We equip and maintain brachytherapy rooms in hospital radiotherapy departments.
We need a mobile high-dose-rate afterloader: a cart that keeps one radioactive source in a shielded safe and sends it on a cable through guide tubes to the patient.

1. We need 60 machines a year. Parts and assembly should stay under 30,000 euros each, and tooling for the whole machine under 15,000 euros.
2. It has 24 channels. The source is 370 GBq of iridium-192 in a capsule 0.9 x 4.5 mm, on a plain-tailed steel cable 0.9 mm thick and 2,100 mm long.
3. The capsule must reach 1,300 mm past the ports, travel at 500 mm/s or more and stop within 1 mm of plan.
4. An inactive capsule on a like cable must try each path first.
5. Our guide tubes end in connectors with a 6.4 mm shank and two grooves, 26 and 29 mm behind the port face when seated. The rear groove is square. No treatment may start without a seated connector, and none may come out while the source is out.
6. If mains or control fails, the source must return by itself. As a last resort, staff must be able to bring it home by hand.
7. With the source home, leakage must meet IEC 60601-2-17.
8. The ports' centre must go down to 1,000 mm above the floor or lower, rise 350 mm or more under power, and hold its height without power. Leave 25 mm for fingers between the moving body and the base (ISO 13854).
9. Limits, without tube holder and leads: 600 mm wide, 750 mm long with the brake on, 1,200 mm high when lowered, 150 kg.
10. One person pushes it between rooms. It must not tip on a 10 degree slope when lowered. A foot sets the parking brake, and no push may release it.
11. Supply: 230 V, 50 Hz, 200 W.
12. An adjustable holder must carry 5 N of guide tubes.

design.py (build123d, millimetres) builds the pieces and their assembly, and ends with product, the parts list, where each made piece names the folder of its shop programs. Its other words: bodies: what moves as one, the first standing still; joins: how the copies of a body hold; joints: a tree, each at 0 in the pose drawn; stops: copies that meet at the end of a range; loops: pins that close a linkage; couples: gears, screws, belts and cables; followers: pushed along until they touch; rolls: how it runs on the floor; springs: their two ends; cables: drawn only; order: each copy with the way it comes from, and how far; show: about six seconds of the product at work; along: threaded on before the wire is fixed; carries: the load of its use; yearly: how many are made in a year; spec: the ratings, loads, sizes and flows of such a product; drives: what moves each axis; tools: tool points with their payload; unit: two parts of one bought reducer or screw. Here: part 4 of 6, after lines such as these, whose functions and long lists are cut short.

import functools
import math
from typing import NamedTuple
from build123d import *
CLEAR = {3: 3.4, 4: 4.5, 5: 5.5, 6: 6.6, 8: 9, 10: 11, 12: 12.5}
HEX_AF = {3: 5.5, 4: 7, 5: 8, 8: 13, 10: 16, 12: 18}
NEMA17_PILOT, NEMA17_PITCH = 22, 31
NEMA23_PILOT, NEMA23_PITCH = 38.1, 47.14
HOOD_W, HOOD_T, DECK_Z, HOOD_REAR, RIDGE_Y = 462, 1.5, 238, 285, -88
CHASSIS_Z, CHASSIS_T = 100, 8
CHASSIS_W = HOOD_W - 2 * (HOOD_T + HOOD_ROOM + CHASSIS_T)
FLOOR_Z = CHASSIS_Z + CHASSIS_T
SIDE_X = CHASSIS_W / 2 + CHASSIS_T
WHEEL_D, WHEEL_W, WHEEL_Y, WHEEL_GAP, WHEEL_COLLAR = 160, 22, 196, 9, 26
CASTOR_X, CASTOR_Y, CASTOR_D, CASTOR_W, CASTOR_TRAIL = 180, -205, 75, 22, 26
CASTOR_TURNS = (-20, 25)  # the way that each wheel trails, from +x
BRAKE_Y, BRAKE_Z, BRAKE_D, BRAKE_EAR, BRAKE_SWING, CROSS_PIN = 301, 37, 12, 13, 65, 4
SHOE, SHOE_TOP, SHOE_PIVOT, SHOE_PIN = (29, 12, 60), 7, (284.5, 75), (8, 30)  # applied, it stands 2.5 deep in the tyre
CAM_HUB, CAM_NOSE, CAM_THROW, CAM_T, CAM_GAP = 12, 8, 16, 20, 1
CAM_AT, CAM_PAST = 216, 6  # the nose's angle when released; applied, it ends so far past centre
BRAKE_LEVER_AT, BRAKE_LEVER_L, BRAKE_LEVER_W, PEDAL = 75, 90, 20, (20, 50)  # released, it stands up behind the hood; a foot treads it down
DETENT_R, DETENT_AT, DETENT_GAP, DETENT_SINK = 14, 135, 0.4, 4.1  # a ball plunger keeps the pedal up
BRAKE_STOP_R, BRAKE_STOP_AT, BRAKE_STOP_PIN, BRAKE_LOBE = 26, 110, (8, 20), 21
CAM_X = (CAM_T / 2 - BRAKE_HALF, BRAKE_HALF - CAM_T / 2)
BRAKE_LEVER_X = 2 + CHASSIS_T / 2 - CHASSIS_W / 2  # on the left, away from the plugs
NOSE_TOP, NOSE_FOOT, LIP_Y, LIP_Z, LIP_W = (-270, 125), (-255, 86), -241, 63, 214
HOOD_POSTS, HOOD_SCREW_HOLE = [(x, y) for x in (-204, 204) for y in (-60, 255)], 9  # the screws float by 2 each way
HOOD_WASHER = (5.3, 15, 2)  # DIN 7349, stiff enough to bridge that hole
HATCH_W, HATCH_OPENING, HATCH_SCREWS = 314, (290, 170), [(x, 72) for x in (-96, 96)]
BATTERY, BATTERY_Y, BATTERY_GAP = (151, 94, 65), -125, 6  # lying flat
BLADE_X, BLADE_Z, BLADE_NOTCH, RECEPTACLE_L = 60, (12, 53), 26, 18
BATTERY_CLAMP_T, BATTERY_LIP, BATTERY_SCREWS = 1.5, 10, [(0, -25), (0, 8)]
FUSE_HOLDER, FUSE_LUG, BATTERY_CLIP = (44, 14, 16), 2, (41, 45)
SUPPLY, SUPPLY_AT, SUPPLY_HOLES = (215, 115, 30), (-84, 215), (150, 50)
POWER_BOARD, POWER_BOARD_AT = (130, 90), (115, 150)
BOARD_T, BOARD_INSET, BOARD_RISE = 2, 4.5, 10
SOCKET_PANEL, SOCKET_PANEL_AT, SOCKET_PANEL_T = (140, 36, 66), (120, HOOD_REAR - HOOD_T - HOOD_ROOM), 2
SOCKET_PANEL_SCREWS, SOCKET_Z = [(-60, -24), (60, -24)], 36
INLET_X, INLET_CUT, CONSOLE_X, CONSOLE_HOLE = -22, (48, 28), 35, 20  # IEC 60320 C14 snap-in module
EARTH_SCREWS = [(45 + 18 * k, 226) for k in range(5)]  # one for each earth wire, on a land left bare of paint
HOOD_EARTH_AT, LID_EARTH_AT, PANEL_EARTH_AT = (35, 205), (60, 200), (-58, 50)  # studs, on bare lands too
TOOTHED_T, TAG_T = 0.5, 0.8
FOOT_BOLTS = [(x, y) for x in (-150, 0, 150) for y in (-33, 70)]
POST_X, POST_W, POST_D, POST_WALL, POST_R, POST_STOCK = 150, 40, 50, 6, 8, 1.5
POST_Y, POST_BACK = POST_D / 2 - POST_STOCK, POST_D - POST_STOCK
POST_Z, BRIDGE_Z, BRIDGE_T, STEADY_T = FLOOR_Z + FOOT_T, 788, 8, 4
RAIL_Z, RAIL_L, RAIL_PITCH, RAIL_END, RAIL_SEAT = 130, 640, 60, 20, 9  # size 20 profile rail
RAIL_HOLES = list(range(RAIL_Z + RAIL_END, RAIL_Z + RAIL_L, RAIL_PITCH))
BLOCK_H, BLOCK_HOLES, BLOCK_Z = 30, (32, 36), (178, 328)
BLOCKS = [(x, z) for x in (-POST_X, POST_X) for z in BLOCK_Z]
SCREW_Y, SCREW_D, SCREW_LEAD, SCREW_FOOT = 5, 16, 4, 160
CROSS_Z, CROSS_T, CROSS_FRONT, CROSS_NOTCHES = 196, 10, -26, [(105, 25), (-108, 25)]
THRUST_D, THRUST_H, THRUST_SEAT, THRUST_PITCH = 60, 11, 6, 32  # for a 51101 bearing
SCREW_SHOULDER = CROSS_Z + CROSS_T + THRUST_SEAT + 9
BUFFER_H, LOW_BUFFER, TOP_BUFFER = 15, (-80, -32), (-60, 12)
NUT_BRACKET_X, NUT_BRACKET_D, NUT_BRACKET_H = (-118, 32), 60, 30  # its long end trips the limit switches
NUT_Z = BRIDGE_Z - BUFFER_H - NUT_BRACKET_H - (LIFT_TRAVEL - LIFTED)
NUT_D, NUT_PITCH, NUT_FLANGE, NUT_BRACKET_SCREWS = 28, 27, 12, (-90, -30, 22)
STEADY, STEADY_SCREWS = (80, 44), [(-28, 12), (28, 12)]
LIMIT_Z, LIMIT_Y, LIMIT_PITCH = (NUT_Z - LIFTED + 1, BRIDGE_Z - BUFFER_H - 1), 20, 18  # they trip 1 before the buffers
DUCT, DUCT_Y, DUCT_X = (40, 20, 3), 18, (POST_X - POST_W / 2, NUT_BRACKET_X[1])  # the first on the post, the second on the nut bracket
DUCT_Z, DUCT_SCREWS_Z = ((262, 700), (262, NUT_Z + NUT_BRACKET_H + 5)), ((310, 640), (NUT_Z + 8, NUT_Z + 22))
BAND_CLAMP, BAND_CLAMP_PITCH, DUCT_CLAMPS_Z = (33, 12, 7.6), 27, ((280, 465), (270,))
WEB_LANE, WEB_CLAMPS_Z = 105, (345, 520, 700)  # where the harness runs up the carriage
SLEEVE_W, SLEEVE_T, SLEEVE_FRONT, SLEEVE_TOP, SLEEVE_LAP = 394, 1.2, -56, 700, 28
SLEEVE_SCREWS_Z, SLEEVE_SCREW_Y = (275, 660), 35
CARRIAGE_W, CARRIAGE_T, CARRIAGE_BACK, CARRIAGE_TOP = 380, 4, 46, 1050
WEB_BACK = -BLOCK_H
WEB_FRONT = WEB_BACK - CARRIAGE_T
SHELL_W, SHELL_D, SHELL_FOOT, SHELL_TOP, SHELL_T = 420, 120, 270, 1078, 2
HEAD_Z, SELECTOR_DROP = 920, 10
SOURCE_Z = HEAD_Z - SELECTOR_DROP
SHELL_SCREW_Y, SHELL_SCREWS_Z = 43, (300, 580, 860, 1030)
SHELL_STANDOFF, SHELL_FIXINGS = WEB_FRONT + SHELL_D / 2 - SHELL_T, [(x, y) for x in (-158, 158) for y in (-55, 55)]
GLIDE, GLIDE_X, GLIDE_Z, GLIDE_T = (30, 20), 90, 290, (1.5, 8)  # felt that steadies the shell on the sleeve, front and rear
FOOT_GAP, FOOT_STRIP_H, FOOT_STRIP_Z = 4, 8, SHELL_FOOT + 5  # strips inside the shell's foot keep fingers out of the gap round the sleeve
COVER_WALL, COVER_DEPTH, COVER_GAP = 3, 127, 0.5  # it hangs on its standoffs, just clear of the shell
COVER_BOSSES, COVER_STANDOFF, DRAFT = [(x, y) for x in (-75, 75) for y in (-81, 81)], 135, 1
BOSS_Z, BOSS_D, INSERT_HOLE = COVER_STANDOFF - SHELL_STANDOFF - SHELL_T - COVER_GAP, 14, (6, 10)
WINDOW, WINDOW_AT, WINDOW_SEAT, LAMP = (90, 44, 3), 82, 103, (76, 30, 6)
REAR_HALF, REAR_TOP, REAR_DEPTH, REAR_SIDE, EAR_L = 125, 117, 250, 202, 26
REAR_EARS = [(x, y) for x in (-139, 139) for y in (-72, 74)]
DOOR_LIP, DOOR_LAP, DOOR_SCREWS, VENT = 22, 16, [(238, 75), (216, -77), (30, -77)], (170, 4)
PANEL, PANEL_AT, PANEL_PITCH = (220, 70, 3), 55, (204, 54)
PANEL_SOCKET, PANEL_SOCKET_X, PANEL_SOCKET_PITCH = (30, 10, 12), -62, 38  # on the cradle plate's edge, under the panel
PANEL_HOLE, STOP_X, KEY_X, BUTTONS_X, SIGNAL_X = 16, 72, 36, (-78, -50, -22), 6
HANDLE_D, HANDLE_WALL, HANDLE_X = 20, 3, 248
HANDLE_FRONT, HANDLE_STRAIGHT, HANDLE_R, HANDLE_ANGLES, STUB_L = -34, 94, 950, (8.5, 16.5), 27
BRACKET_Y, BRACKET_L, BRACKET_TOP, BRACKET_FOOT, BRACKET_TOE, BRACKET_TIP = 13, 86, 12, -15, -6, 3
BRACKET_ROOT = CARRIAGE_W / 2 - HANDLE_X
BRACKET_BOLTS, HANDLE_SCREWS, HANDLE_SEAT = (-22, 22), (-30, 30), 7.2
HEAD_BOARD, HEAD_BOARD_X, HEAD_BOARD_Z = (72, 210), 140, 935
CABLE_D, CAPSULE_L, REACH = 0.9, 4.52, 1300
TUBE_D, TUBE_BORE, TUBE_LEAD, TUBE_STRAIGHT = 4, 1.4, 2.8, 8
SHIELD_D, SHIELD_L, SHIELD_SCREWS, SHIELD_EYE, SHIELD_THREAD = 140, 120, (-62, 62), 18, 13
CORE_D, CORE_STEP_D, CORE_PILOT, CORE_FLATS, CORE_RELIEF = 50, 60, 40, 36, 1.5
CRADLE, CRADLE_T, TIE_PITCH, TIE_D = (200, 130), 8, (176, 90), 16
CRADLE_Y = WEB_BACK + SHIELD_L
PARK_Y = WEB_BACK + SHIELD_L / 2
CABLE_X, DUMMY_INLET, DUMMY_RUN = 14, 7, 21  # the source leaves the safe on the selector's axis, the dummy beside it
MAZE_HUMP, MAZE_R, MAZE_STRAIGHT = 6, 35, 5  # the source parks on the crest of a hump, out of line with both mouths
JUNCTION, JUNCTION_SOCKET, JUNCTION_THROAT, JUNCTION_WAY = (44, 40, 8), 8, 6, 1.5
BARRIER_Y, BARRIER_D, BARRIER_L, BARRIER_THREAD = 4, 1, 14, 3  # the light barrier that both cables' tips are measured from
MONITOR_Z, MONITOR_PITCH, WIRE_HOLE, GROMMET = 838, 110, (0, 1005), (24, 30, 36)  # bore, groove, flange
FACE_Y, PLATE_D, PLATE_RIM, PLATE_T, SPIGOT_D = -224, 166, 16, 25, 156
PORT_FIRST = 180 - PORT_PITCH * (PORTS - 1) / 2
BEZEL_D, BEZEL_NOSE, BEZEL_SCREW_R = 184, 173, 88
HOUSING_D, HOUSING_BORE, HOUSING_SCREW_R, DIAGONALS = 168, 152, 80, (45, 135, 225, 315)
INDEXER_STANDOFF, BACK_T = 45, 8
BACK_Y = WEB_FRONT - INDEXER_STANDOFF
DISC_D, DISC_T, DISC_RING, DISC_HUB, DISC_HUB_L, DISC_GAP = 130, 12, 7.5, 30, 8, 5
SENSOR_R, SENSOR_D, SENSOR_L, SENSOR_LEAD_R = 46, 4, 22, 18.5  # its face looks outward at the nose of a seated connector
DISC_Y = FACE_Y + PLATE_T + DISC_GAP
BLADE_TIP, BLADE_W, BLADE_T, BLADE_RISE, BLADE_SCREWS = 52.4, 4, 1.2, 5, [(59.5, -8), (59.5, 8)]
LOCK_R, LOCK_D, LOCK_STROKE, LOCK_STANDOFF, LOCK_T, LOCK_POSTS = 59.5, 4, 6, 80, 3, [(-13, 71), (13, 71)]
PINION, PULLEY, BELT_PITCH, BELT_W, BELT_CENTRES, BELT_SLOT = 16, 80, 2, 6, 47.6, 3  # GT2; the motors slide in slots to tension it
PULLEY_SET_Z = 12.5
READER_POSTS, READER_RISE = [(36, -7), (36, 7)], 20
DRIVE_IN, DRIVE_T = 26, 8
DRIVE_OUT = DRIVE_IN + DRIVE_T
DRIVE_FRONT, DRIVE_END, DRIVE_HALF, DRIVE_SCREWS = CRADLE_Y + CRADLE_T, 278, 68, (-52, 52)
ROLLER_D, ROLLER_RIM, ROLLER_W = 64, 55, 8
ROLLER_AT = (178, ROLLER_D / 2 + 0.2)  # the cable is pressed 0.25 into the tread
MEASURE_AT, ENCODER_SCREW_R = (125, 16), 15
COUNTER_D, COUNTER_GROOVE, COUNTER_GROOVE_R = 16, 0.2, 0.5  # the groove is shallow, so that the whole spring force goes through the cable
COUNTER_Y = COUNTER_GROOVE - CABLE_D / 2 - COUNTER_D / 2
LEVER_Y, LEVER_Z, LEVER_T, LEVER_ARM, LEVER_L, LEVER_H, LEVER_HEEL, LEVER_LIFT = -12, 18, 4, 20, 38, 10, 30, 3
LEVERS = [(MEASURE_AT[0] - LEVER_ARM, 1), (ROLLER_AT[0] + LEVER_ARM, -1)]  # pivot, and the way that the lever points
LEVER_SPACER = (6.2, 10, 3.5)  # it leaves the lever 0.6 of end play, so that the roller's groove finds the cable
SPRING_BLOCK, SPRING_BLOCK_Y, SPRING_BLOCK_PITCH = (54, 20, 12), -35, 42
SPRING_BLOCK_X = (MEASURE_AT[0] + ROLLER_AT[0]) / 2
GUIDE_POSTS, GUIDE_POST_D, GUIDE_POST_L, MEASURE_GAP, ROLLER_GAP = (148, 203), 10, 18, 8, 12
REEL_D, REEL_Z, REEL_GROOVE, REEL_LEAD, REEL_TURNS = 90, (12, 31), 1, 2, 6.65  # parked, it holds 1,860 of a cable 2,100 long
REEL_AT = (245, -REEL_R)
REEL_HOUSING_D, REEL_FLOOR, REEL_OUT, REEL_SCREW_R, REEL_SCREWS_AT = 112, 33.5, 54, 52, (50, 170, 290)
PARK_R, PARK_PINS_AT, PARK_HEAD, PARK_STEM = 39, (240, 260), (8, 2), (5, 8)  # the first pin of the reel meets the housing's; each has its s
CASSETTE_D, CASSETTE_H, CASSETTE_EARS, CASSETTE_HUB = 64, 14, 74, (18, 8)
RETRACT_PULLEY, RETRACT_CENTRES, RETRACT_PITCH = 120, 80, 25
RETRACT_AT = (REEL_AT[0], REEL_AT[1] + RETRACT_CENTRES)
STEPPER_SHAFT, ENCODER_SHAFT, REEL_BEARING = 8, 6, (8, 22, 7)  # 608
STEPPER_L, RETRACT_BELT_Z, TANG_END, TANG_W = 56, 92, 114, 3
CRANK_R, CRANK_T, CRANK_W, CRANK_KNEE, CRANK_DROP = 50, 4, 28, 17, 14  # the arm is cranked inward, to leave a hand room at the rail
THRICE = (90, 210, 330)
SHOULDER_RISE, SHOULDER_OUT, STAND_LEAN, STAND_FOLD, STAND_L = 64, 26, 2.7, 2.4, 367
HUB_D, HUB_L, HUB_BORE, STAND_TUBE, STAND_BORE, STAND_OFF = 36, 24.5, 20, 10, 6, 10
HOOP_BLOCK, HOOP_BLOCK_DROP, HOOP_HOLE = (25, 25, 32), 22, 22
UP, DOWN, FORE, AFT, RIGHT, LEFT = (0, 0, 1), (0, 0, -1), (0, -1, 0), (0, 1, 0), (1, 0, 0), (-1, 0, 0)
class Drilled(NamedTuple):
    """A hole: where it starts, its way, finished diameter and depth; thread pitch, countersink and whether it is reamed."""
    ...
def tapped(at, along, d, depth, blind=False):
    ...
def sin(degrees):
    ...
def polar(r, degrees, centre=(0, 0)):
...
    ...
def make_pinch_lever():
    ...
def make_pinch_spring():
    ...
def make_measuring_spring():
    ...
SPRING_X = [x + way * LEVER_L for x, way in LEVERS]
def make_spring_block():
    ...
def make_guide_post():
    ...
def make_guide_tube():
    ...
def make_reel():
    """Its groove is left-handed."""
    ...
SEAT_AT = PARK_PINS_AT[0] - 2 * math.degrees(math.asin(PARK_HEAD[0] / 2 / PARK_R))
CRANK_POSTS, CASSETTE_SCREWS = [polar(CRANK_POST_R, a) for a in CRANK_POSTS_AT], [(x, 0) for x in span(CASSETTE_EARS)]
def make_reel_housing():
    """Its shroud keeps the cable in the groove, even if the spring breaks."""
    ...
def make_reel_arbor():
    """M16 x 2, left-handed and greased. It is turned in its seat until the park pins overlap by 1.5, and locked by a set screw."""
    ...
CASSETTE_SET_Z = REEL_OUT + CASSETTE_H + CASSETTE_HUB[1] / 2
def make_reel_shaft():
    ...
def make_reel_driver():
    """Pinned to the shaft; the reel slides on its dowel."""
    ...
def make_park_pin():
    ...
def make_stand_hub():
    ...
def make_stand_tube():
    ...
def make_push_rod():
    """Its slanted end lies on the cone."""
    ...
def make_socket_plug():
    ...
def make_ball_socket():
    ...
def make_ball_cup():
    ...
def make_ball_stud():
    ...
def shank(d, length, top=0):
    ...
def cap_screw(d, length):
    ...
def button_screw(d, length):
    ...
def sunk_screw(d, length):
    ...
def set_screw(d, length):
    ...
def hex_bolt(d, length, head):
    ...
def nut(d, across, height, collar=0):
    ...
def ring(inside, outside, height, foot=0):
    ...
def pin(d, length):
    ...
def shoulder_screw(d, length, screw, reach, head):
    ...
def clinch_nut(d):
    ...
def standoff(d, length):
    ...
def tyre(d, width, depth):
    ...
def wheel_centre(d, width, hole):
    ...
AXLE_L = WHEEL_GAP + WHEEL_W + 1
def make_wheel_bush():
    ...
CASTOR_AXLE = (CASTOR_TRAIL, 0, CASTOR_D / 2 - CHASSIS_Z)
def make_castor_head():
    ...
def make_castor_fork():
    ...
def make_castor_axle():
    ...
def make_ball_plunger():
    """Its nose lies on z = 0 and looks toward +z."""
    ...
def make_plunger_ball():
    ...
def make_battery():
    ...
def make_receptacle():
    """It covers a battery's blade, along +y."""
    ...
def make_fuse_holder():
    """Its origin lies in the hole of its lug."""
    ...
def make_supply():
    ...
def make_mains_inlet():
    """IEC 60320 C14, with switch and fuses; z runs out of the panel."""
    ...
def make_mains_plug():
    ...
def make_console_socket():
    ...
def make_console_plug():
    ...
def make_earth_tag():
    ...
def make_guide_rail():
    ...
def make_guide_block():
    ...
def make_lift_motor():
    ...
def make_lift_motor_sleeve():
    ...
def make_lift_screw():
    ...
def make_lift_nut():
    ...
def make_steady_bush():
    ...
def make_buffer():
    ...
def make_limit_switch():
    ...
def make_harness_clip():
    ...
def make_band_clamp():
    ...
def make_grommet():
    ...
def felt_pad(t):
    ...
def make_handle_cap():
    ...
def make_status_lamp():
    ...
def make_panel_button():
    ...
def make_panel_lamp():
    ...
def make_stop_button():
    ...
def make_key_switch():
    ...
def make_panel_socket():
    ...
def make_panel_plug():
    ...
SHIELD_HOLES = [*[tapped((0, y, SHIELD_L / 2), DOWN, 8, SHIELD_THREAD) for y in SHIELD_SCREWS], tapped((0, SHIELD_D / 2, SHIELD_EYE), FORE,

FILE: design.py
def make_shield_ring():
    with BuildPart() as shield:
        turn([(CORE_D / 2 + 0.1, -SHIELD_L / 2), (SHIELD_D / 2 - 3, -SHIELD_L / 2), (SHIELD_D / 2, 3 - SHIELD_L / 2), (SHIELD_D / 2, SHIELD_L / 2 - 3),
              (SHIELD_D / 2 - 3, SHIELD_L / 2), (CORE_STEP_D / 2 + 0.1, SHIELD_L / 2), (CORE_STEP_D / 2 + 0.1, 0), (CORE_D / 2 + 0.1, 0)])
        drill(SHIELD_HOLES)
    return shield.part


def make_barrier_head():
    with BuildPart() as head:
        shank(3, BARRIER_THREAD, BARRIER_L - BARRIER_THREAD)
        hexagon(HEX_AF[3], 0, 1.8)
    return head.part


def make_capsule():
    with BuildPart() as capsule:
        turn([(0, -CAPSULE_L / 2), (CABLE_D / 2, -CAPSULE_L / 2), (CABLE_D / 2, (CAPSULE_L - CABLE_D) / 2), (0, CAPSULE_L / 2, CABLE_D / 2)])
    return capsule.part


def make_radiation_monitor():
    with BuildPart() as monitor:
        slab(span(MONITOR_PITCH + 14), span(16), (0, 2))
        with Locations(Pos(0, 0, 10) * Rot(0, 90, 0)):
            rod(18, *span(90))
        for x in span(MONITOR_PITCH):
            bore(CLEAR[4], 0, 2, (x, 0))
    return monitor.part


def flatted_shaft(d, z0, z1, flats):
    """A motor's shaft, with a flat 0.5 deep toward +y over each given stretch."""
    rod(d, z0, z1)
    for stretch in flats:
        slab(span(d), (d / 2 - 0.5, d), stretch, Mode.SUBTRACT)


def stepper_case(side, length, pilot, shaft):
    """The flange lies on z = 0, the body above it."""
    with BuildSketch() as outline:
        Rectangle(side, side)
        chamfer(outline.vertices(), 3.5)
    extrude(outline.sketch, length)
    rod(pilot, -1.6, 0)
    bore(shaft + 0.1, -1.6, length)


def make_cable_stepper():
    with BuildPart() as motor:
        stepper_case(56.4, STEPPER_L, NEMA23_PILOT, 8)
        for x, y in corners(NEMA23_PITCH, NEMA23_PITCH):
            bore(5, 0, 5, (x, y))
            slab((x - math.copysign(4.5, x), 2 * x), (y - math.copysign(4.5, y), 2 * y), (5, STEPPER_L), Mode.SUBTRACT)
    return motor.part


def make_cable_stepper_shaft():
    with BuildPart() as shaft:
        flatted_shaft(STEPPER_SHAFT, -24, STEPPER_L - 1, [(-24, -6)])
    return shaft.part


def make_selector_stepper():
    with BuildPart() as motor:
        stepper_case(42.3, 34, NEMA17_PILOT, 5)
        for at in corners(NEMA17_PITCH, NEMA17_PITCH):
            bore(3, 0, 5, at)
    return motor.part


def make_selector_stepper_shaft():
    with BuildPart() as shaft:
        flatted_shaft(5, -24, 33, [(-24, -9)])
    return shaft.part


def make_retract_motor():
    with BuildPart() as motor:
        rod(36, 0, 57)
        rod(13, -3, 0)
        bore(5.1, 0, 57)
        for y in span(RETRACT_PITCH):
            bore(3, 0, 5, (0, y))
    return motor.part


def make_retract_motor_shaft():
    with BuildPart() as shaft:
        flatted_shaft(5, 0.5, 74, [(60, 74)])
    return shaft.part


def make_cable_encoder():
    with BuildPart() as encoder:
        rod(38, 0, 35)
        rod(20, -3, 0)
        bore(6.1, -3, 25)
        for angle in THRICE:
            bore(3, 0, 5, polar(ENCODER_SCREW_R, angle))
    return encoder.part


def make_cable_encoder_shaft():
    with BuildPart() as shaft:
        flatted_shaft(6, -24, 24.5, [(-24, -6)])
    return shaft.part


def pulley_radius(teeth):
    """Over the teeth of a GT2 pulley."""
    return teeth * BELT_PITCH / (2 * math.pi) - 0.25


def pulley(teeth, hole, hub, screw):
    with BuildPart() as part:
        with BuildSketch(Plane.XY.offset(1)):
            Circle(pulley_radius(teeth))
            with PolarLocations(pulley_radius(teeth) - 0.15, teeth):
                Circle(0.6, mode=Mode.SUBTRACT)
        extrude(amount=BELT_W + 1)
        for z in (0, BELT_W + 2):
            rod(2 * pulley_radius(teeth) + 4, z, z + 1)
        rod(hub, BELT_W + 3, 16)
        bore(hole, 0, 16)
        drill([Drilled((0, hub / 2, PULLEY_SET_Z), FORE, screw, hub / 2 - 1)])
    return part.part


def timing_belt(teeth, centres):
    """Round the large pulley at the origin and the pinion on +x."""
    large, small = pulley_radius(teeth), pulley_radius(PINION)
    angle = math.degrees(math.acos((large - small) / centres))
    free = range(10, round(centres * sin(angle)) - 3, BELT_PITCH)
    with BuildPart() as belt:
        with BuildSketch():
            for back, mode in ((0.7, Mode.ADD), (0.01, Mode.SUBTRACT)):
                with BuildLine():
                    a = CenterArc((0, 0), large + back, angle, 360 - 2 * angle)
                    b = CenterArc((centres, 0), small + back, -angle, 2 * angle)
                    Line(a @ 1, b @ 0)
                    Line(b @ 1, a @ 0)
                make_face(mode=mode)
            with Locations(*[polar(along, side * (angle - 90), polar(large - 0.15, side * angle)) for side in (-1, 1) for along in free]):
                Circle(0.55)
        extrude(amount=BELT_W)
    return belt.part


def make_encoder_reader():
    with BuildPart() as reader:
        slab((21, 41), span(22), (0, 9))
        for at in READER_POSTS:
            bore(CLEAR[3], 0, 9, at)
    return reader.part


SOLENOID_L, SOLENOID_NOSE, PLUNGER_END = 42, 6, 13.5


def make_lock_solenoid():
    with BuildPart() as case:
        rod(19, -SOLENOID_L, 0)
        rod(10, 0, SOLENOID_NOSE)
        bore(6.1, -SOLENOID_L, SOLENOID_NOSE)
    return case.part


def make_lock_plunger():
    with BuildPart() as plunger:
        rod(6, -SOLENOID_L, PLUNGER_END)
        rod(9, -SOLENOID_L - 1.5, -SOLENOID_L)
        rod(8, SOLENOID_NOSE + LOCK_STROKE, PLUNGER_END)
        bore(LOCK_D + 0.03, PLUNGER_END - 8, PLUNGER_END)
    return plunger.part


COUNTER_OUT = LEVER_Z - CABLE_X


def make_counter_roller_stud():
    with BuildPart() as stud:
        shank(4, LEVER_T - 0.2)
        rod(5, 0, COUNTER_OUT + 4.5)
        rod(8, 0, COUNTER_OUT - 2.55)
        rod(8, COUNTER_OUT + 2.55, COUNTER_OUT + 4.5)
        hexagon(3, COUNTER_OUT + 2.5, COUNTER_OUT + 4.5, Mode.SUBTRACT)
    return stud.part


def make_counter_roller():
    r, edge = COUNTER_D / 2, math.sqrt(COUNTER_GROOVE * (2 * COUNTER_GROOVE_R - COUNTER_GROOVE))
    with BuildPart() as roller:
        turn([(2.53, -2.5), (r, -2.5), (r, -edge), (r, edge, -COUNTER_GROOVE_R), (r, 2.5), (2.53, 2.5)])
    return roller.part


def make_spring_motor():
    with BuildPart() as case:
        with BuildSketch():
            SlotCenterToCenter(CASSETTE_EARS, 10)
            circles(CASSETTE_SCREWS, CLEAR[4])
        extrude(amount=2)
        rod(CASSETTE_D, 0, CASSETTE_H - 0.3)
        bore(14, 0, 1)
        bore(12.2, 0, CASSETTE_H)
    return case.part


SPRING_HUB_HOLE = tapped((0, CASSETTE_HUB[0] / 2, CASSETTE_SET_Z - REEL_OUT), FORE, 4, CASSETTE_HUB[0] / 2 - 3)


def make_spring_motor_hub():
    with BuildPart() as hub:
        rod(12, 0, CASSETTE_H)
        rod(CASSETTE_HUB[0], CASSETTE_H, CASSETTE_H + CASSETTE_HUB[1])
        bore(REEL_BEARING[0] + 0.04, 0, CASSETTE_H + CASSETTE_HUB[1])
        drill([SPRING_HUB_HOLE])
    return hub.part

def make_crank_handle():
    with BuildPart() as handle:
        turn([(0, -CRANK_T), (3, -CRANK_T), (3, 0), (6, 0), (6, 3), (8, 20), (3, 26, 6), (0, 26)])
    return handle.part


def make_clamp_knob():
    with BuildPart() as knob:
        turn([(0, 0), (13, 0), (13, 10), (15, 17), (12, 21), (0, 21)])
        for angle in (35, 155, 275):
            with BuildSketch(Plane.XZ.rotated((0, 0, angle))) as wing:
                Polygon((5, 6), (12, 6), (31, 16), (31, 26), (22, 26), (5, 19), align=None)
                fillet(wing.vertices().filter_by_position(Axis.X, 20, 32), 3)
            extrude(amount=5, both=True)
        bore(8, 0, 18)
    return knob.part


# ================================================================ where things stand
def aim(at, way):
    """Stands a screw or nut on a point, with its head toward the given way."""
    return Plane(at, z_dir=way).location


def on(frame, points, z, way=UP):
    return [frame * aim((x, y, z), way) for x, y in points]


GROUND, FLIP = Location(), Rot(180, 0, 0)
TO_FORE, TO_AFT, TO_RIGHT = Rot(90, 0, 0), Rot(90, 0, 0) * Rot(0, 180, 0), Plane.YZ.location
SIDES = (-1, 1)
AXLES = [aim((side * SIDE_X, WHEEL_Y, WHEEL_D / 2), (side, 0, 0)) for side in SIDES]
CASTORS = [Pos(side * CASTOR_X, CASTOR_Y, CHASSIS_Z) * Rot(0, 0, angle) for side, angle in zip(SIDES, CASTOR_TURNS)]
CASTOR_WHEELS = [castor * Pos(CASTOR_AXLE) * TO_FORE for castor in CASTORS]
BRAKE = Pos(0, BRAKE_Y, BRAKE_Z) * Rot(CAM_AT - 90, 0, 0)
PEDAL_SEAT = aim((BRAKE_LEVER_X + CHASSIS_T / 2, *polar(BRAKE_LEVER_L, BRAKE_LEVER_AT, (BRAKE_Y, BRAKE_Z))), RIGHT)
PLUNGER = aim((DETENT_GAP - CHASSIS_W / 2, *DETENT), LEFT)
LIP = Pos(0, LIP_Y) * TO_FORE
SHOES = [Pos(side * (SIDE_X + SHOE_PIN[1] / 2), *SHOE_PIVOT) * Rot(shoe_tilt(CAM_AT), 0, 0) for side in SIDES]
BATTERY_TOP = Pos(0, BATTERY_Y, FLOOR_Z + BATTERY[2] + BATTERY_CLAMP_T)
FUSE = BATTERY_TOP * Pos(BATTERY_SCREWS[1])
RECEPTACLES = [Pos(x + BLADE_X, BATTERY_Y + BATTERY[1] / 2, FLOOR_Z + z) for x in BATTERY_X for z in BLADE_Z]
SOCKETS = Pos(*SOCKET_PANEL_AT, FLOOR_Z)
INLET, CONSOLE = (SOCKETS * Pos(x, 0, SOCKET_Z) * TO_AFT for x in (INLET_X, CONSOLE_X))
CHASSIS_EARTHS = [Pos(*at, FLOOR_Z) * Rot(0, 0, 90) for at in EARTH_SCREWS]
STUD_EARTHS = [  # each on the inside of its sheet, and that sheet's thickness
    (Pos(HOOD_EARTH_AT[0], HOOD_REAR - HOOD_T, HOOD_EARTH_AT[1]) * TO_FORE * Rot(0, 0, 90), HOOD_T),
    (Pos(*LID_EARTH_AT, DECK_Z) * Rot(0, 180, 0), HOOD_T),
    (SOCKETS * Pos(PANEL_EARTH_AT[0], -SOCKET_PANEL_T, PANEL_EARTH_AT[1]) * TO_FORE * Rot(0, 0, 90), SOCKET_PANEL_T),
]
EARTHS = [*CHASSIS_EARTHS, *[at for at, _ in STUD_EARTHS]]
SCREW = Pos(0, SCREW_Y, 0)
LIMITS = [Pos(POST_W / 2 - POST_X, LIMIT_Y, z) * TO_RIGHT for z in LIMIT_Z]
CLIP = Pos(*BATTERY_CLIP, POST_Z)
DUCTS = [Pos(x, DUCT_Y) * Rot(0, 0, angle) for x, angle in zip(DUCT_X, (90, -90))]
BAND_CLAMPS = [
    *[duct * Pos(0, DUCT[2], z) * TO_AFT for duct, heights in zip(DUCTS, DUCT_CLAMPS_Z) for z in heights],
    *[Pos(WEB_LANE, WEB_BACK, z) * TO_AFT for z in WEB_CLAMPS_Z],
]
WEB = Pos(0, WEB_BACK, 0) * TO_FORE  # x across, y up, z forward from the back of the carriage's web
COVER = Pos(0, -SHELL_D / 2 - COVER_GAP, HEAD_Z) * TO_FORE
REAR = Pos(0, SHELL_D / 2, SOURCE_Z)
CONTROLS = REAR * Pos(0, PANEL_AT, REAR_TOP)
PANEL_LINK = Pos(PANEL_SOCKET_X, CRADLE_Y + CRADLE_T / 2, SOURCE_Z + CRADLE[1] / 2)
LAMP_SEAT = Pos(0, -SHELL_D / 2 - COVER_GAP - WINDOW_AT, HEAD_Z + WINDOW_SEAT)
HANDLES = [Pos(0, 0, HEAD_Z) * Rot(0, roll, 0) * Pos(HANDLE_X, HANDLE_FRONT) * Rot(0, 0, 90) for roll in (180, 0)]
STUBS = [handle * end for handle in HANDLES for end in (HANDLE_START, HANDLE_END * Rot(0, 180, 0))]
BRACKETS = [Pos(side * HANDLE_X, BRACKET_Y, HEAD_Z) * Rot(0, 0, 90 - 90 * side) for side in SIDES]
DRIVER_BOARD, CONTROL_BOARD = (Pos(side * HEAD_BOARD_X, WEB_BACK + BOARD_RISE, HEAD_BOARD_Z) * TO_AFT for side in (1, -1))
TURNED = [Pos(0, 0, SOURCE_Z) * Rot(0, roll, 0) for roll in (0, 180)]  # the dummy's side is the source's, turned half round
DRIVES = [side * TO_RIGHT for side in TURNED]
SOURCE_DRIVE = DRIVES[0]
SAFE = Pos(0, PARK_Y, SOURCE_Z) * Rot(0, 0, 90)
CAPSULES = [SAFE * aim((0, y, 0), LEFT) for y in (MAZE_HUMP, CABLE_X)]
CRADLE_FRAME = Pos(0, DRIVE_FRONT, SOURCE_Z) * TO_FORE
JUNCTIONS = [side * Pos(0, BACK_Y) for side in TURNED]
BARRIERS = [half * aim((0, BARRIER_Y, -JUNCTION[2]), DOWN) for half in JUNCTIONS]
PINCHES = [drive * Pos(x, LEVER_Y, LEVER_Z) for drive in DRIVES for x, _ in LEVERS]
COUNTERS = [drive * aim((x, COUNTER_Y, LEVER_Z), DOWN) for drive in DRIVES for x in (MEASURE_AT[0], ROLLER_AT[0])]
SPRING_SEATS = [drive * aim((x, LEVER_Y - LEVER_H / 2, LEVER_Z + LEVER_T / 2), FORE) for drive in DRIVES for x in SPRING_X]
REELS = [drive * Pos(*REEL_AT) for drive in DRIVES]
PARK_PINS = [reel * at for reel in REELS for at in (*[Pos(*polar(PARK_R, a), REEL_Z[1]) for a in PARK_PINS_AT], aim((*polar(PARK_R, SEAT_AT), REEL_FLOOR), DOWN))]
PARK_SWITCHES = [reel * Pos(*polar(PARK_R, a), REEL_FLOOR) for reel in REELS for a in PARK_PINS_AT]
RETRACT = SOURCE_DRIVE * Pos(*RETRACT_AT, DRIVE_OUT)
CRANK = REELS[0]
REEL_PULLEY = CRANK * Pos(0, 0, RETRACT_BELT_Z) * Rot(0, 0, 180)
INDEXER = Pos(0, BACK_Y, SOURCE_Z) * TO_FORE
ROTOR = INDEXER * Rot(0, 0, 90 - PORT_FIRST)  # at channel 1
DISC_Z, PULLEY_Z, LOCK_Z = BACK_Y - DISC_Y - DISC_T, BACK_T + 1, BACK_T + LOCK_STANDOFF
CAP = ROTOR * Pos(0, 0, BACK_Y - FACE_Y)
SENSOR = ROTOR * aim((SENSOR_R, 0, DISC_Z + DISC_T - SENSOR_D / 2), LEFT)
BLADE = ROTOR * Pos(0, 0, DISC_Z + DISC_RING + BLADE_RISE)
SELECTOR_PULLEY = ROTOR * Pos(0, 0, PULLEY_Z) * Rot(0, 0, 90)
PINIONS = [INDEXER * Pos(*MOTOR_AT, PULLEY_Z) * Rot(0, 0, 180), SOURCE_DRIVE * Pos(*RETRACT_AT, RETRACT_BELT_Z)]
HOUSING = INDEXER * Pos(*CENTRE, BACK_T)
FACE = Pos(0, FACE_Y, HEAD_Z) * TO_FORE
SHOULDER = (0, FACE_Y - SHOULDER_OUT, HEAD_Z + SHOULDER_RISE)
ELBOW = Pos(SHOULDER) * Rot(0, -STAND_LEAN, 0) * Pos(-STAND_OFF, 0, STAND_L)
HUBS = [ELBOW * Rot(0, 90, 0), ELBOW * Rot(-STAND_FOLD, 0, 0) * Rot(0, -90, 0) * Rot(0, 0, 180)]
BALLS = [hub * Pos(STAND_L, 0, STAND_OFF) * Rot(0, -90, 0) * Rot(0, 0, 90) for hub in HUBS]
WRIST = ELBOW * Rot(-STAND_FOLD, 0, 0) * Pos(-STAND_OFF, 0, -STAND_L)
HOLDER = WRIST * Pos(0, 0, -HOOP_BLOCK_DROP)

if __name__ == "__main__":
    side_plate, brake_cam, cheek, hood_post = make_side_plate(), make_brake_cam(), make_hood_cheek(), make_hood_post()
    wheel_bush, wheel, wheel_tyre = make_wheel_bush(), wheel_centre(WHEEL_D - 36, WHEEL_W, 20.1), tyre(WHEEL_D, WHEEL_W, 18)
    castor_head, castor_fork, castor_axle = make_castor_head(), make_castor_fork(), make_castor_axle()
    castor_wheel, castor_tyre = wheel_centre(CASTOR_D - 20, CASTOR_W, 8.1), tyre(CASTOR_D, CASTOR_W, 10)
    battery, post, rail, block, buffer = make_battery(), make_column_post(), make_guide_rail(), make_guide_block(), make_buffer()
    limit_switch, band_clamp, button, earth_tag = make_limit_switch(), make_band_clamp(), make_panel_button(), make_earth_tag()
    handle_rail, stub, handle_cap, bracket = make_handle_rail(), make_handle_stub(), make_handle_cap(), make_handle_bracket()
    tie, capsule, measuring_spring = make_cradle_tie(), make_capsule(), make_measuring_spring()
    drive_plate, stepper, stepper_shaft = make_drive_plate(), make_cable_stepper(), make_cable_stepper_shaft()
    roller, tread, measuring_roller = make_drive_roller(), make_roller_tread(), make_measuring_roller()
    encoder, encoder_shaft, lever, pivot = make_cable_encoder(), make_cable_encoder_shaft(), make_pinch_lever(), shoulder_screw(6, DRIVE_IN - LEVER_Z + 0.1, 4, 7, (10, 3.9))
    counter_stud, counter, pinch_spring, spring_block = make_counter_roller_stud(), make_counter_roller(), make_pinch_spring(), make_spring_block()
    guide_post, guide_tube, pinion = make_guide_post(), make_guide_tube(), pulley(PINION, 5, 13, 3)
    reel, reel_housing, arbor, reel_shaft, reel_driver = make_reel(), make_reel_housing(), make_reel_arbor(), make_reel_shaft(), make_reel_driver()
    park_pin, spring_motor, spring_hub = make_park_pin(), make_spring_motor(), make_spring_motor_hub()
    hub, stand_tube, push_rod, plug = make_stand_hub(), make_stand_tube(), make_push_rod(), make_socket_plug()
    socket, cup, ball_stud = make_ball_socket(), make_ball_cup(), make_ball_stud()
    shoe, shoe_pivot, receptacle = make_brake_shoe(), shoulder_screw(*SHOE_PIN, 6, 11, (13, 5.5)), make_receptacle()
    barrier_head, cover_block, side_strip = make_barrier_head(), make_cover_block(), make_side_strip()
    clinch4, clinch5, clinch6, insert5, board_standoff = clinch_nut(4), clinch_nut(5), clinch_nut(6), ring(5, 6, 8, -8), standoff(3, BOARD_RISE)

    assembly = Compound(children=[
        Pos(0, 0, CHASSIS_Z) * make_chassis_plate(),  # Chassis plate-1
        *[Pos(x, 0, 0) * TO_RIGHT * side_plate for x in (-SIDE_X, CHASSIS_W / 2)],  # Side plate
        *[at * wheel_bush for at in AXLES],  # Wheel bush
        *[at * Pos(0, 0, WHEEL_GAP + WHEEL_W / 2) * wheel for at in AXLES],  # Wheel
        *[at * Pos(0, 0, WHEEL_GAP + WHEEL_W / 2) * wheel_tyre for at in AXLES],  # Tyre
        *[at * Pos(0, 0, AXLE_L) * hex_bolt(12, 60, 7.5) for at in AXLES],  # Axle bolt
        *[at * Pos(0, 0, -CHASSIS_T) * FLIP * nut(12, HEX_AF[12], 10.8, 3.6) for at in AXLES],  # Axle nut
        *[at * castor_head for at in CASTORS],  # Castor head
        *[at * castor_fork for at in CASTORS],  # Castor fork
        *[at * castor_axle for at in CASTOR_WHEELS],  # Castor axle
        *[at * castor_wheel for at in CASTOR_WHEELS],  # Castor wheel
        *[at * castor_tyre for at in CASTOR_WHEELS],  # Castor tyre
        *[at * Pos(0, 0, CHASSIS_T) * nut(10, HEX_AF[10], 8.4, 3) for at in CASTORS],  # Castor nut
        BRAKE * make_brake_shaft(),  # Brake shaft-1
        *[BRAKE * Pos(x - CAM_T / 2, 0, 0) * TO_RIGHT * brake_cam for x in CAM_X],  # Brake cam
        BRAKE * Pos(BRAKE_LEVER_X - CHASSIS_T / 2, 0, 0) * Rot(BRAKE_LEVER_AT - CAM_AT, 0, 0) * TO_RIGHT * make_brake_lever(),  # Brake lever-1
        *[BRAKE * Rot(angle, 0, 0) * aim((x, -CAM_HUB, 0), AFT) * pin(CROSS_PIN, 2 * CAM_HUB) for x, angle in CROSS_PINS],  # Cross pin
        aim((-SIDE_X, *BRAKE_STOP), RIGHT) * pin(*BRAKE_STOP_PIN),  # Brake stop pin-1
        aim((-SIDE_X, BRAKE_Y, BRAKE_Z), LEFT) * ring(BRAKE_D + 0.1, 18, CAM_GAP),  # Brake shim-1
        PEDAL_SEAT * make_brake_pedal(),  # Brake pedal-1
        PEDAL_SEAT * Pos(0, 0, -CHASSIS_T) * FLIP * cap_screw(8, 25),  # Pedal screw-1
        PLUNGER * make_ball_plunger(),  # Ball plunger-1
        PLUNGER * make_plunger_ball(),  # Plunger ball-1
        *[at * shoe for at in SHOES],  # Brake shoe
        *[aim((side * SIDE_X, *SHOE_PIVOT), (side, 0, 0)) * shoe_pivot for side in SIDES],  # Shoe pivot
        make_hood(),  # Hood-1
        *[Pos(x, 0, 0) * TO_RIGHT * cheek for x in (-HOOD_W / 2, HOOD_W / 2 - HOOD_T)],  # Hood cheek
        *[at * pin(5, 12) for at in on(GROUND, HOOD_POSTS, DECK_Z, DOWN)],  # Hood stud
        *[at * hood_post for at in on(GROUND, HOOD_POSTS, FLOOR_Z)],  # Hood post
        *[at * ring(*HOOD_WASHER) for at in on(GROUND, HOOD_POSTS, CHASSIS_Z, DOWN)],  # Hood washer
        *[at * cap_screw(5, 20) for at in on(GROUND, HOOD_POSTS, CHASSIS_Z - HOOD_WASHER[2], DOWN)],  # Hood screw
        Pos(0, 0, DECK_Z) * make_deck_lid(),  # Deck lid-1
        *[at * clinch4 for at in on(GROUND, LID_SCREWS, DECK_Z - HOOD_T, DOWN)],  # Lid nut
        *[at * button_screw(4, 6) for at in on(GROUND, LID_SCREWS, DECK_Z + HOOD_T)],  # Lid screw
        make_hatch(),  # Hatch-1
        *[at * clinch6 for at in on(LIP, HATCH_SCREWS, -HOOD_T, DOWN)],  # Hatch nut
        *[at * ring(6.4, 12, 1.6) for at in on(LIP, HATCH_SCREWS, HOOD_T)],  # Hatch washer
        *[at * button_screw(6, 12) for at in on(LIP, HATCH_SCREWS, HOOD_T + 1.6)],  # Hatch screw
        *[Pos(x, BATTERY_Y, FLOOR_Z) * battery for x in BATTERY_X],  # Battery
        Pos(0, BATTERY_Y, FLOOR_Z + BATTERY[2]) * make_battery_clamp(),  # Battery clamp-1
        FUSE * make_fuse_holder(),  # Battery fuse-1
        *[at * cap_screw(5, 75) for at in (BATTERY_TOP * Pos(BATTERY_SCREWS[0]), FUSE * Pos(0, 0, FUSE_LUG))],  # Battery screw
        *[at * receptacle for at in RECEPTACLES],  # Battery receptacle
        Pos(*SUPPLY_AT, FLOOR_Z) * make_supply(),  # Power supply-1
        *[at * cap_screw(4, 12) for at in on(GROUND, corners(*SUPPLY_HOLES, SUPPLY_AT), CHASSIS_Z, DOWN)],  # Supply screw
        *[at * board_standoff for at in on(GROUND, board_holes(POWER_BOARD, POWER_BOARD_AT), FLOOR_Z) + on(WEB, HEAD_BOARD_HOLES, 0, DOWN)],  # Board standoff
        Pos(*POWER_BOARD_AT, FLOOR_Z + BOARD_RISE) * make_power_board(),  # Power board-1
        *[at * cap_screw(3, 8) for at in on(GROUND, board_holes(POWER_BOARD, POWER_BOARD_AT), FLOOR_Z + BOARD_RISE + BOARD_T) + on(WEB, HEAD_BOARD_HOLES, -BOARD_RISE - BOARD_T, DOWN)],  # Board screw
        SOCKETS * make_socket_panel(),  # Socket panel-1
        *[at * cap_screw(5, 10) for at in on(SOCKETS, SOCKET_PANEL_SCREWS, SOCKET_PANEL_T)],  # Socket panel screw
        INLET * make_mains_inlet(),  # Mains inlet-1
        INLET * Pos(9, 0) * make_mains_plug(),  # Mains plug-1
        CONSOLE * make_console_socket(),  # Console socket-1
        CONSOLE * Pos(0, 0, -SOCKET_PANEL_T) * FLIP * nut(CONSOLE_HOLE, 24, 3),  # Console socket nut-1
        CONSOLE * make_console_plug(),  # Console plug-1
        *[at * Pos(0, 0, -t) * pin(4, 10) for at, t in STUD_EARTHS],  # Earth stud
        *[at * ring(4.3, 8, TOOTHED_T) for at in EARTHS],  # Toothed washer
        *[at * Pos(0, 0, TOOTHED_T) * earth_tag for at in EARTHS],  # Earth tag
        *[at * Pos(0, 0, TOOTHED_T + TAG_T) * cap_screw(4, 8) for at in CHASSIS_EARTHS],  # Earth screw
        *[at * Pos(0, 0, TOOTHED_T + TAG_T) * nut(4, HEX_AF[4], 3.2, 1.8) for at, _ in STUD_EARTHS],  # Earth nut

        Pos(0, 0, FLOOR_Z) * make_column_foot(),  # Column foot-1
        *[Pos(side * POST_X, POST_Y, POST_Z) * post for side in SIDES],  # Column post
        SCREW * Pos(0, 0, CROSS_Z) * make_cross_plate(),  # Cross plate-1
        Pos(0, 0, BRIDGE_Z) * make_bridge(),  # Bridge-1
        *[at * cap_screw(8, 20) for at in on(GROUND, FOOT_BOLTS, POST_Z)],  # Column bolt
        *[Pos(side * POST_X, 0, RAIL_Z) * rail for side in SIDES],  # Profile rail
        *[Pos(x, 0, z) * block for x, z in BLOCKS],  # Rail block
        *[aim((side * POST_X, -RAIL_SEAT, z), FORE) * cap_screw(5, 16) for side in SIDES for z in RAIL_HOLES],  # Rail screw
        SCREW * Pos(0, 0, CROSS_Z) * make_lift_motor(),  # Lift motor-1
        SCREW * Pos(0, 0, CROSS_Z) * make_lift_motor_sleeve(),  # Lift motor shaft-1
        SCREW * Pos(0, 0, CROSS_Z + CROSS_T) * make_thrust_housing(),  # Thrust housing-1
        *[at * cap_screw(5, 30) for at in on(SCREW, THRUST_BOLTS, CROSS_Z + CROSS_T + THRUST_H)],  # Lift motor screw
        SCREW * Pos(0, 0, SCREW_SHOULDER - 9) * ring(13, 26, 6.5),  # Thrust bearing seat-1
        SCREW * Pos(0, 0, SCREW_SHOULDER - 2.5) * ring(12, 25.6, 2.5),  # Thrust bearing ring-1
        SCREW * make_lift_screw(),  # Lead screw-1
        SCREW * Pos(0, 0, NUT_Z) * make_lift_nut(),  # Lead screw nut-1
        SCREW * Pos(0, 0, NUT_Z) * make_nut_bracket(),  # Nut bracket-1
        *[at * cap_screw(5, 20) for at in on(SCREW, NUT_BOLTS, NUT_Z - NUT_FLANGE, DOWN)],  # Nut screw
        SCREW * Pos(0, 0, BRIDGE_Z + BRIDGE_T) * make_steady(),  # Steady-1
        SCREW * Pos(0, 0, BRIDGE_Z + BRIDGE_T) * make_steady_bush(),  # Steady bush-1
        *[at * button_screw(5, 10) for at in on(SCREW, STEADY_SCREWS, BRIDGE_Z + BRIDGE_T + STEADY_T)],  # Steady screw
        *[at * buffer for at in (aim((*LOW_BUFFER, POST_Z), UP), aim((*TOP_BUFFER, BRIDGE_Z), DOWN))],  # Buffer
        *[at * limit_switch for at in LIMITS],  # Limit switch
        *[at * Pos(0, y, 6) * cap_screw(3, 12) for at in LIMITS for y in span(LIMIT_PITCH)],  # Limit switch screw
        CLIP * make_harness_clip(),  # Harness clip-1
        CLIP * Pos(12, 0, 1.2) * button_screw(4, 6),  # Clip screw-1
        DUCTS[0] * make_post_duct(),  # Post duct-1
        DUCTS[1] * make_carriage_duct(),  # Carriage duct-1
        *[duct * aim((0, DUCT[2], z), AFT) * sunk_screw(4, 10) for duct, heights in zip(DUCTS, DUCT_SCREWS_Z) for z in heights],  # Duct screw
        *[at * band_clamp for at in BAND_CLAMPS],  # Band clamp
        *[at * Pos(x, 0, BAND_CLAMP[2]) * button_screw(3, 10) for at in BAND_CLAMPS for x in span(BAND_CLAMP_PITCH)],  # Band clamp screw
        Pos(0, 0, DECK_Z) * make_sleeve_front(),  # Sleeve front-1
        Pos(0, 0, DECK_Z) * make_sleeve_back(),  # Sleeve back-1
        *[aim((side * (SLEEVE_W / 2 - 2 * SLEEVE_T), SLEEVE_SCREW_Y, z), (-side, 0, 0)) * clinch4 for side in SIDES for z in SLEEVE_SCREWS_Z],  # Sleeve nut
        *[aim((side * SLEEVE_W / 2, SLEEVE_SCREW_Y, z), (side, 0, 0)) * button_screw(4, 6) for side in SIDES for z in SLEEVE_SCREWS_Z],  # Sleeve side screw
        *[aim((side * POST_X, POST_BACK + SLEEVE_T, z), AFT) * button_screw(5, 10) for side in SIDES for z in SLEEVE_SCREWS_Z],  # Sleeve back screw

        make_carriage(),  # Carriage-1
        *[at * cap_screw(5, 10) for centre in BLOCKS for at in on(WEB, corners(*BLOCK_HOLES, centre), CARRIAGE_T)],  # Block screw
        *[aim((x, WEB_FRONT, NUT_Z + NUT_BRACKET_H / 2), FORE) * cap_screw(6, 16) for x in NUT_BRACKET_SCREWS],  # Nut bracket screw
        Pos(0, 0, HEAD_Z) * make_front_shell(),  # Front shell-1
        COVER * make_head_cover(),  # Head cover-1
        *[at * cover_block for at in on(COVER, COVER_BOSSES, BOSS_Z)],  # Cover block
        *[at * insert5 for at in on(COVER, COVER_BOSSES, BOSS_Z, DOWN)],  # Cover insert
        *[at * standoff(5, COVER_STANDOFF) for at in on(COVER, COVER_BOSSES, BOSS_Z, DOWN)],  # Cover standoff
        *[at * cap_screw(5, 12) for at in on(WEB * Pos(0, HEAD_Z), COVER_BOSSES, 0, DOWN)],  # Cover screw
        *[at * standoff(4, SHELL_STANDOFF) for at in on(WEB * Pos(0, HEAD_Z), SHELL_FIXINGS, CARRIAGE_T)],  # Shell standoff
        *[at * button_screw(4, 8) for at in on(COVER, SHELL_FIXINGS, -COVER_GAP)],  # Shell screw
        *[Pos(side * GLIDE_X, SHELL_T - SHELL_D / 2, GLIDE_Z) * TO_AFT * felt_pad(GLIDE_T[0]) for side in SIDES],  # Front glide
        *[Pos(side * GLIDE_X, SHELL_D / 2 - SHELL_T, GLIDE_Z) * TO_FORE * felt_pad(GLIDE_T[1]) for side in SIDES],  # Rear glide
        *[Pos(side * (SHELL_W / 2 - SHELL_T), 0, FOOT_STRIP_Z) * Rot(0, 90 - 90 * side, 0) * side_strip for side in SIDES],  # Side strip
        Pos(0, SHELL_D / 2 - SHELL_T, FOOT_STRIP_Z) * make_back_strip(),  # Back strip-1
        WEB * Pos(WIRE_HOLE) * make_grommet(),  # Grommet-1
        COVER * Pos(0, 0, COVER_DEPTH) * make_bezel(),  # Bezel-1
        *[at * cap_screw(3, 8) for at in on(COVER, [polar(BEZEL_SCREW_R, a) for a in DIAGONALS], COVER_DEPTH - COVER_WALL, DOWN)],  # Bezel screw
        LAMP_SEAT * make_lamp_window(),  # Lamp window-1
        LAMP_SEAT * make_status_lamp(),  # Status lamp-1
        Pos(0, 0, HEAD_Z) * make_rear_cover(),  # Rear cover-1
        *[aim((side * (SHELL_W / 2 - 2 * SHELL_T), SHELL_SCREW_Y, z), (-side, 0, 0)) * clinch4 for side in SIDES for z in SHELL_SCREWS_Z],  # Rear cover nut
        *[aim((side * SHELL_W / 2, SHELL_SCREW_Y, z), (side, 0, 0)) * button_screw(4, 8) for side in SIDES for z in SHELL_SCREWS_Z],  # Rear cover screw
        REAR * make_rear_housing(),  # Rear housing-1

        *[REAR * aim((x, -SHELL_T, z), FORE) * clinch5 for x, z in REAR_EARS],  # Rear housing nut
        *[REAR * aim((x, SHELL_T, z), AFT) * button_screw(5, 10) for x, z in REAR_EARS],  # Rear housing screw
        REAR * make_service_door(),  # Service door-1
        *[REAR * aim((side * (REAR_HALF - 2 * SHELL_T), y, z), (-side, 0, 0)) * clinch4 for side in SIDES for y, z in DOOR_SCREWS],  # Door nut
        *[REAR * aim((side * REAR_HALF, y, z), (side, 0, 0)) * button_screw(4, 8) for side in SIDES for y, z in DOOR_SCREWS],  # Door screw
        *[at * clinch4 for at in on(CONTROLS, PANEL_SCREWS, -SHELL_T, DOWN)],  # Housing nut
        PANEL_LINK * make_panel_socket(),  # Panel socket-1
        *[PANEL_LINK * Pos(x, 0, 2) * cap_screw(3, 8) for x in span(PANEL_SOCKET_PITCH)],  # Panel socket screw
        PANEL_LINK * make_panel_plug(),  # Panel plug-1
        CONTROLS * make_control_panel(),  # Control panel-1
        *[at * button_screw(4, 8) for at in on(CONTROLS, PANEL_SCREWS, PANEL[2])],  # Panel screw
        *[CONTROLS * Pos(x, 0, PANEL[2]) * button for x in BUTTONS_X],  # Push button
        CONTROLS * Pos(SIGNAL_X, 0, PANEL[2]) * make_panel_lamp(),  # Signal lamp-1
        CONTROLS * Pos(KEY_X, 0, PANEL[2]) * make_key_switch(),  # Key switch-1
        CONTROLS * Pos(STOP_X, 0, PANEL[2]) * make_stop_button(),  # Emergency stop button-1
        *[CONTROLS * Pos(x, 0, -3) * nut(PANEL_HOLE, 19, 3) for x in CONTROLS_X],  # Panel nut
        *[at * bracket for at in BRACKETS],  # Handle bracket
        *[at * aim((BRACKET_ROOT - CARRIAGE_T, y, 0), LEFT) * cap_screw(8, 20) for at in BRACKETS for y in BRACKET_BOLTS],  # Bracket screw
        *[at * handle_rail for at in HANDLES],  # Handle rail
        *[at * stub for at in STUBS],  # Handle stub
        *[at * aim((0, STUB_L, 0), AFT) * handle_cap for at in STUBS],  # Handle cap
        *[at * aim((-HANDLE_SEAT, y, 0), RIGHT) * cap_screw(5, 12) for at in BRACKETS for y in HANDLE_SCREWS],  # Handle screw
        DRIVER_BOARD * make_driver_board(),  # Driver board-1
        CONTROL_BOARD * make_control_board(),  # Control board-1
        WEB * Pos(0, MONITOR_Z, CARRIAGE_T) * make_radiation_monitor(),  # Radiation monitor-1
        *[WEB * Pos(x, MONITOR_Z, CARRIAGE_T + 2) * button_screw(4, 8) for x in span(MONITOR_PITCH)],  # Monitor screw

        Pos(0, PARK_Y, SOURCE_Z) * TO_AFT * make_shield_ring(),  # Shield ring-1
        SAFE * make_safe_core(),  # Safe core-1
        SAFE * make_safe_core_lid(),  # Safe core lid-1
        SAFE * TUBE_STARTS[0] * make_source_tube(),  # Source tube-1
        SAFE * TUBE_STARTS[1] * make_dummy_tube(),  # Dummy tube-1
        CAPSULES[0] * capsule,  # Source capsule-1
        CAPSULES[1] * capsule,  # Dummy capsule-1
        CRADLE_FRAME * make_cradle_plate(),  # Cradle plate-1
        *[at * tie for at in on(CRADLE_FRAME, TIES, CRADLE_T)],  # Cradle tie
        *[at * cap_screw(8, 20) for at in on(CRADLE_FRAME, TIES, 0, DOWN)],  # Cradle screw
        *[at * cap_screw(8, 20) for at in on(CRADLE_FRAME, [(0, y) for y in SHIELD_SCREWS], 0, DOWN)],  # Shield screw
        *[at * sunk_screw(4, 16) for at in on(CRADLE_FRAME, DRIVE_FIXINGS, CRADLE_T)],  # Drive screw

        *[at * Pos(0, 0, DRIVE_IN) * drive_plate for at in DRIVES],  # Drive plate
        *[at * Pos(*ROLLER_AT, DRIVE_OUT) * stepper for at in DRIVES],  # Cable stepper
        *[at * Pos(*ROLLER_AT, DRIVE_OUT) * stepper_shaft for at in DRIVES],  # Cable stepper shaft
        *[at * cap_screw(4, 12) for drive in DRIVES for at in on(drive, STEPPER_SCREWS, DRIVE_OUT + 5)],  # Stepper screw
        *[at * Pos(*ROLLER_AT, CABLE_X) * roller for at in DRIVES],  # Drive roller
        *[at * Pos(*ROLLER_AT, CABLE_X - ROLLER_W / 2) * tread for at in DRIVES],  # Roller tread
        *[at * Pos(*ROLLER_AT, CABLE_X) * aim((0, 9.5, ROLLER_SET_Z), AFT) * set_screw(4, 6) for at in DRIVES],  # Roller set screw
        *[at * Pos(*MEASURE_AT, DRIVE_OUT) * encoder for at in DRIVES],  # Cable encoder
        *[at * Pos(*MEASURE_AT, DRIVE_OUT) * encoder_shaft for at in DRIVES],  # Cable encoder shaft
        *[at * button_screw(3, 12) for drive in DRIVES for at in on(drive, ENCODER_SCREWS, DRIVE_IN, DOWN)],  # Encoder screw
        *[at * Pos(*MEASURE_AT, CABLE_X) * measuring_roller for at in DRIVES],  # Measuring roller
        *[at * Pos(*MEASURE_AT, CABLE_X) * aim((0, 8.5, ROLLER_SET_Z), AFT) * set_screw(4, 6) for at in DRIVES],  # Measuring set screw
        *[at * (GROUND if way > 0 else Pos(0, 0, LEVER_T) * Rot(0, 180, 0)) * lever for at, (_, way) in zip(PINCHES, 2 * LEVERS)],  # Pinch lever
        *[at * ring(*LEVER_SPACER, DRIVE_IN - LEVER_Z - LEVER_SPACER[2]) for at in PINCHES],  # Lever spacer
        *[at * aim((0, 0, DRIVE_IN - LEVER_Z), DOWN) * pivot for at in PINCHES],  # Lever pivot
        *[at * counter_stud for at in COUNTERS],  # Counter roller stud
        *[at * Pos(0, 0, COUNTER_OUT) * counter for at in COUNTERS],  # Counter roller
        *[at * Pos(SPRING_BLOCK_X, SPRING_BLOCK_Y, DRIVE_IN - SPRING_BLOCK[2] / 2) * spring_block for at in DRIVES],  # Spring block
        *[at * cap_screw(4, 20) for drive in DRIVES for at in on(drive, SPRING_BLOCK_SCREWS, DRIVE_IN - SPRING_BLOCK[2], DOWN)],  # Spring block screw
        *[at * measuring_spring for at in SPRING_SEATS[::2]],  # Measuring spring
        *[at * pinch_spring for at in SPRING_SEATS[1::2]],  # Pinch spring
        *[at * aim((x, SPRING_BLOCK_Y - SPRING_BLOCK[1] / 2, LEVER_Z + LEVER_T / 2), FORE) * set_screw(8, 8) for at in DRIVES for x in SPRING_X],  # Pinch screw
        *[at * Pos(x, 0, DRIVE_IN - GUIDE_POST_L) * guide_post for at in DRIVES for x in GUIDE_POSTS],  # Guide post
        *[at * Pos(x, 0, DRIVE_OUT) * sunk_screw(3, 12) for at in DRIVES for x in GUIDE_POSTS],  # Guide post screw
        *[at * aim((x, 0, CABLE_X - TUBE_D / 2 - 4), DOWN) * set_screw(3, 4) for at in DRIVES for x in GUIDE_POSTS],  # Tube set screw
        *[at * Pos(x, 0, CABLE_X) * guide_tube for at in DRIVES for x in (MEASURE_AT[0] + MEASURE_GAP, ROLLER_AT[0] + ROLLER_GAP)],  # Guide tube
        *[at * reel_housing for at in REELS],  # Reel housing
        *[at * cap_screw(4, 30) for drive in DRIVES for at in on(drive, REEL_SCREWS, REEL_OUT)],  # Reel housing screw
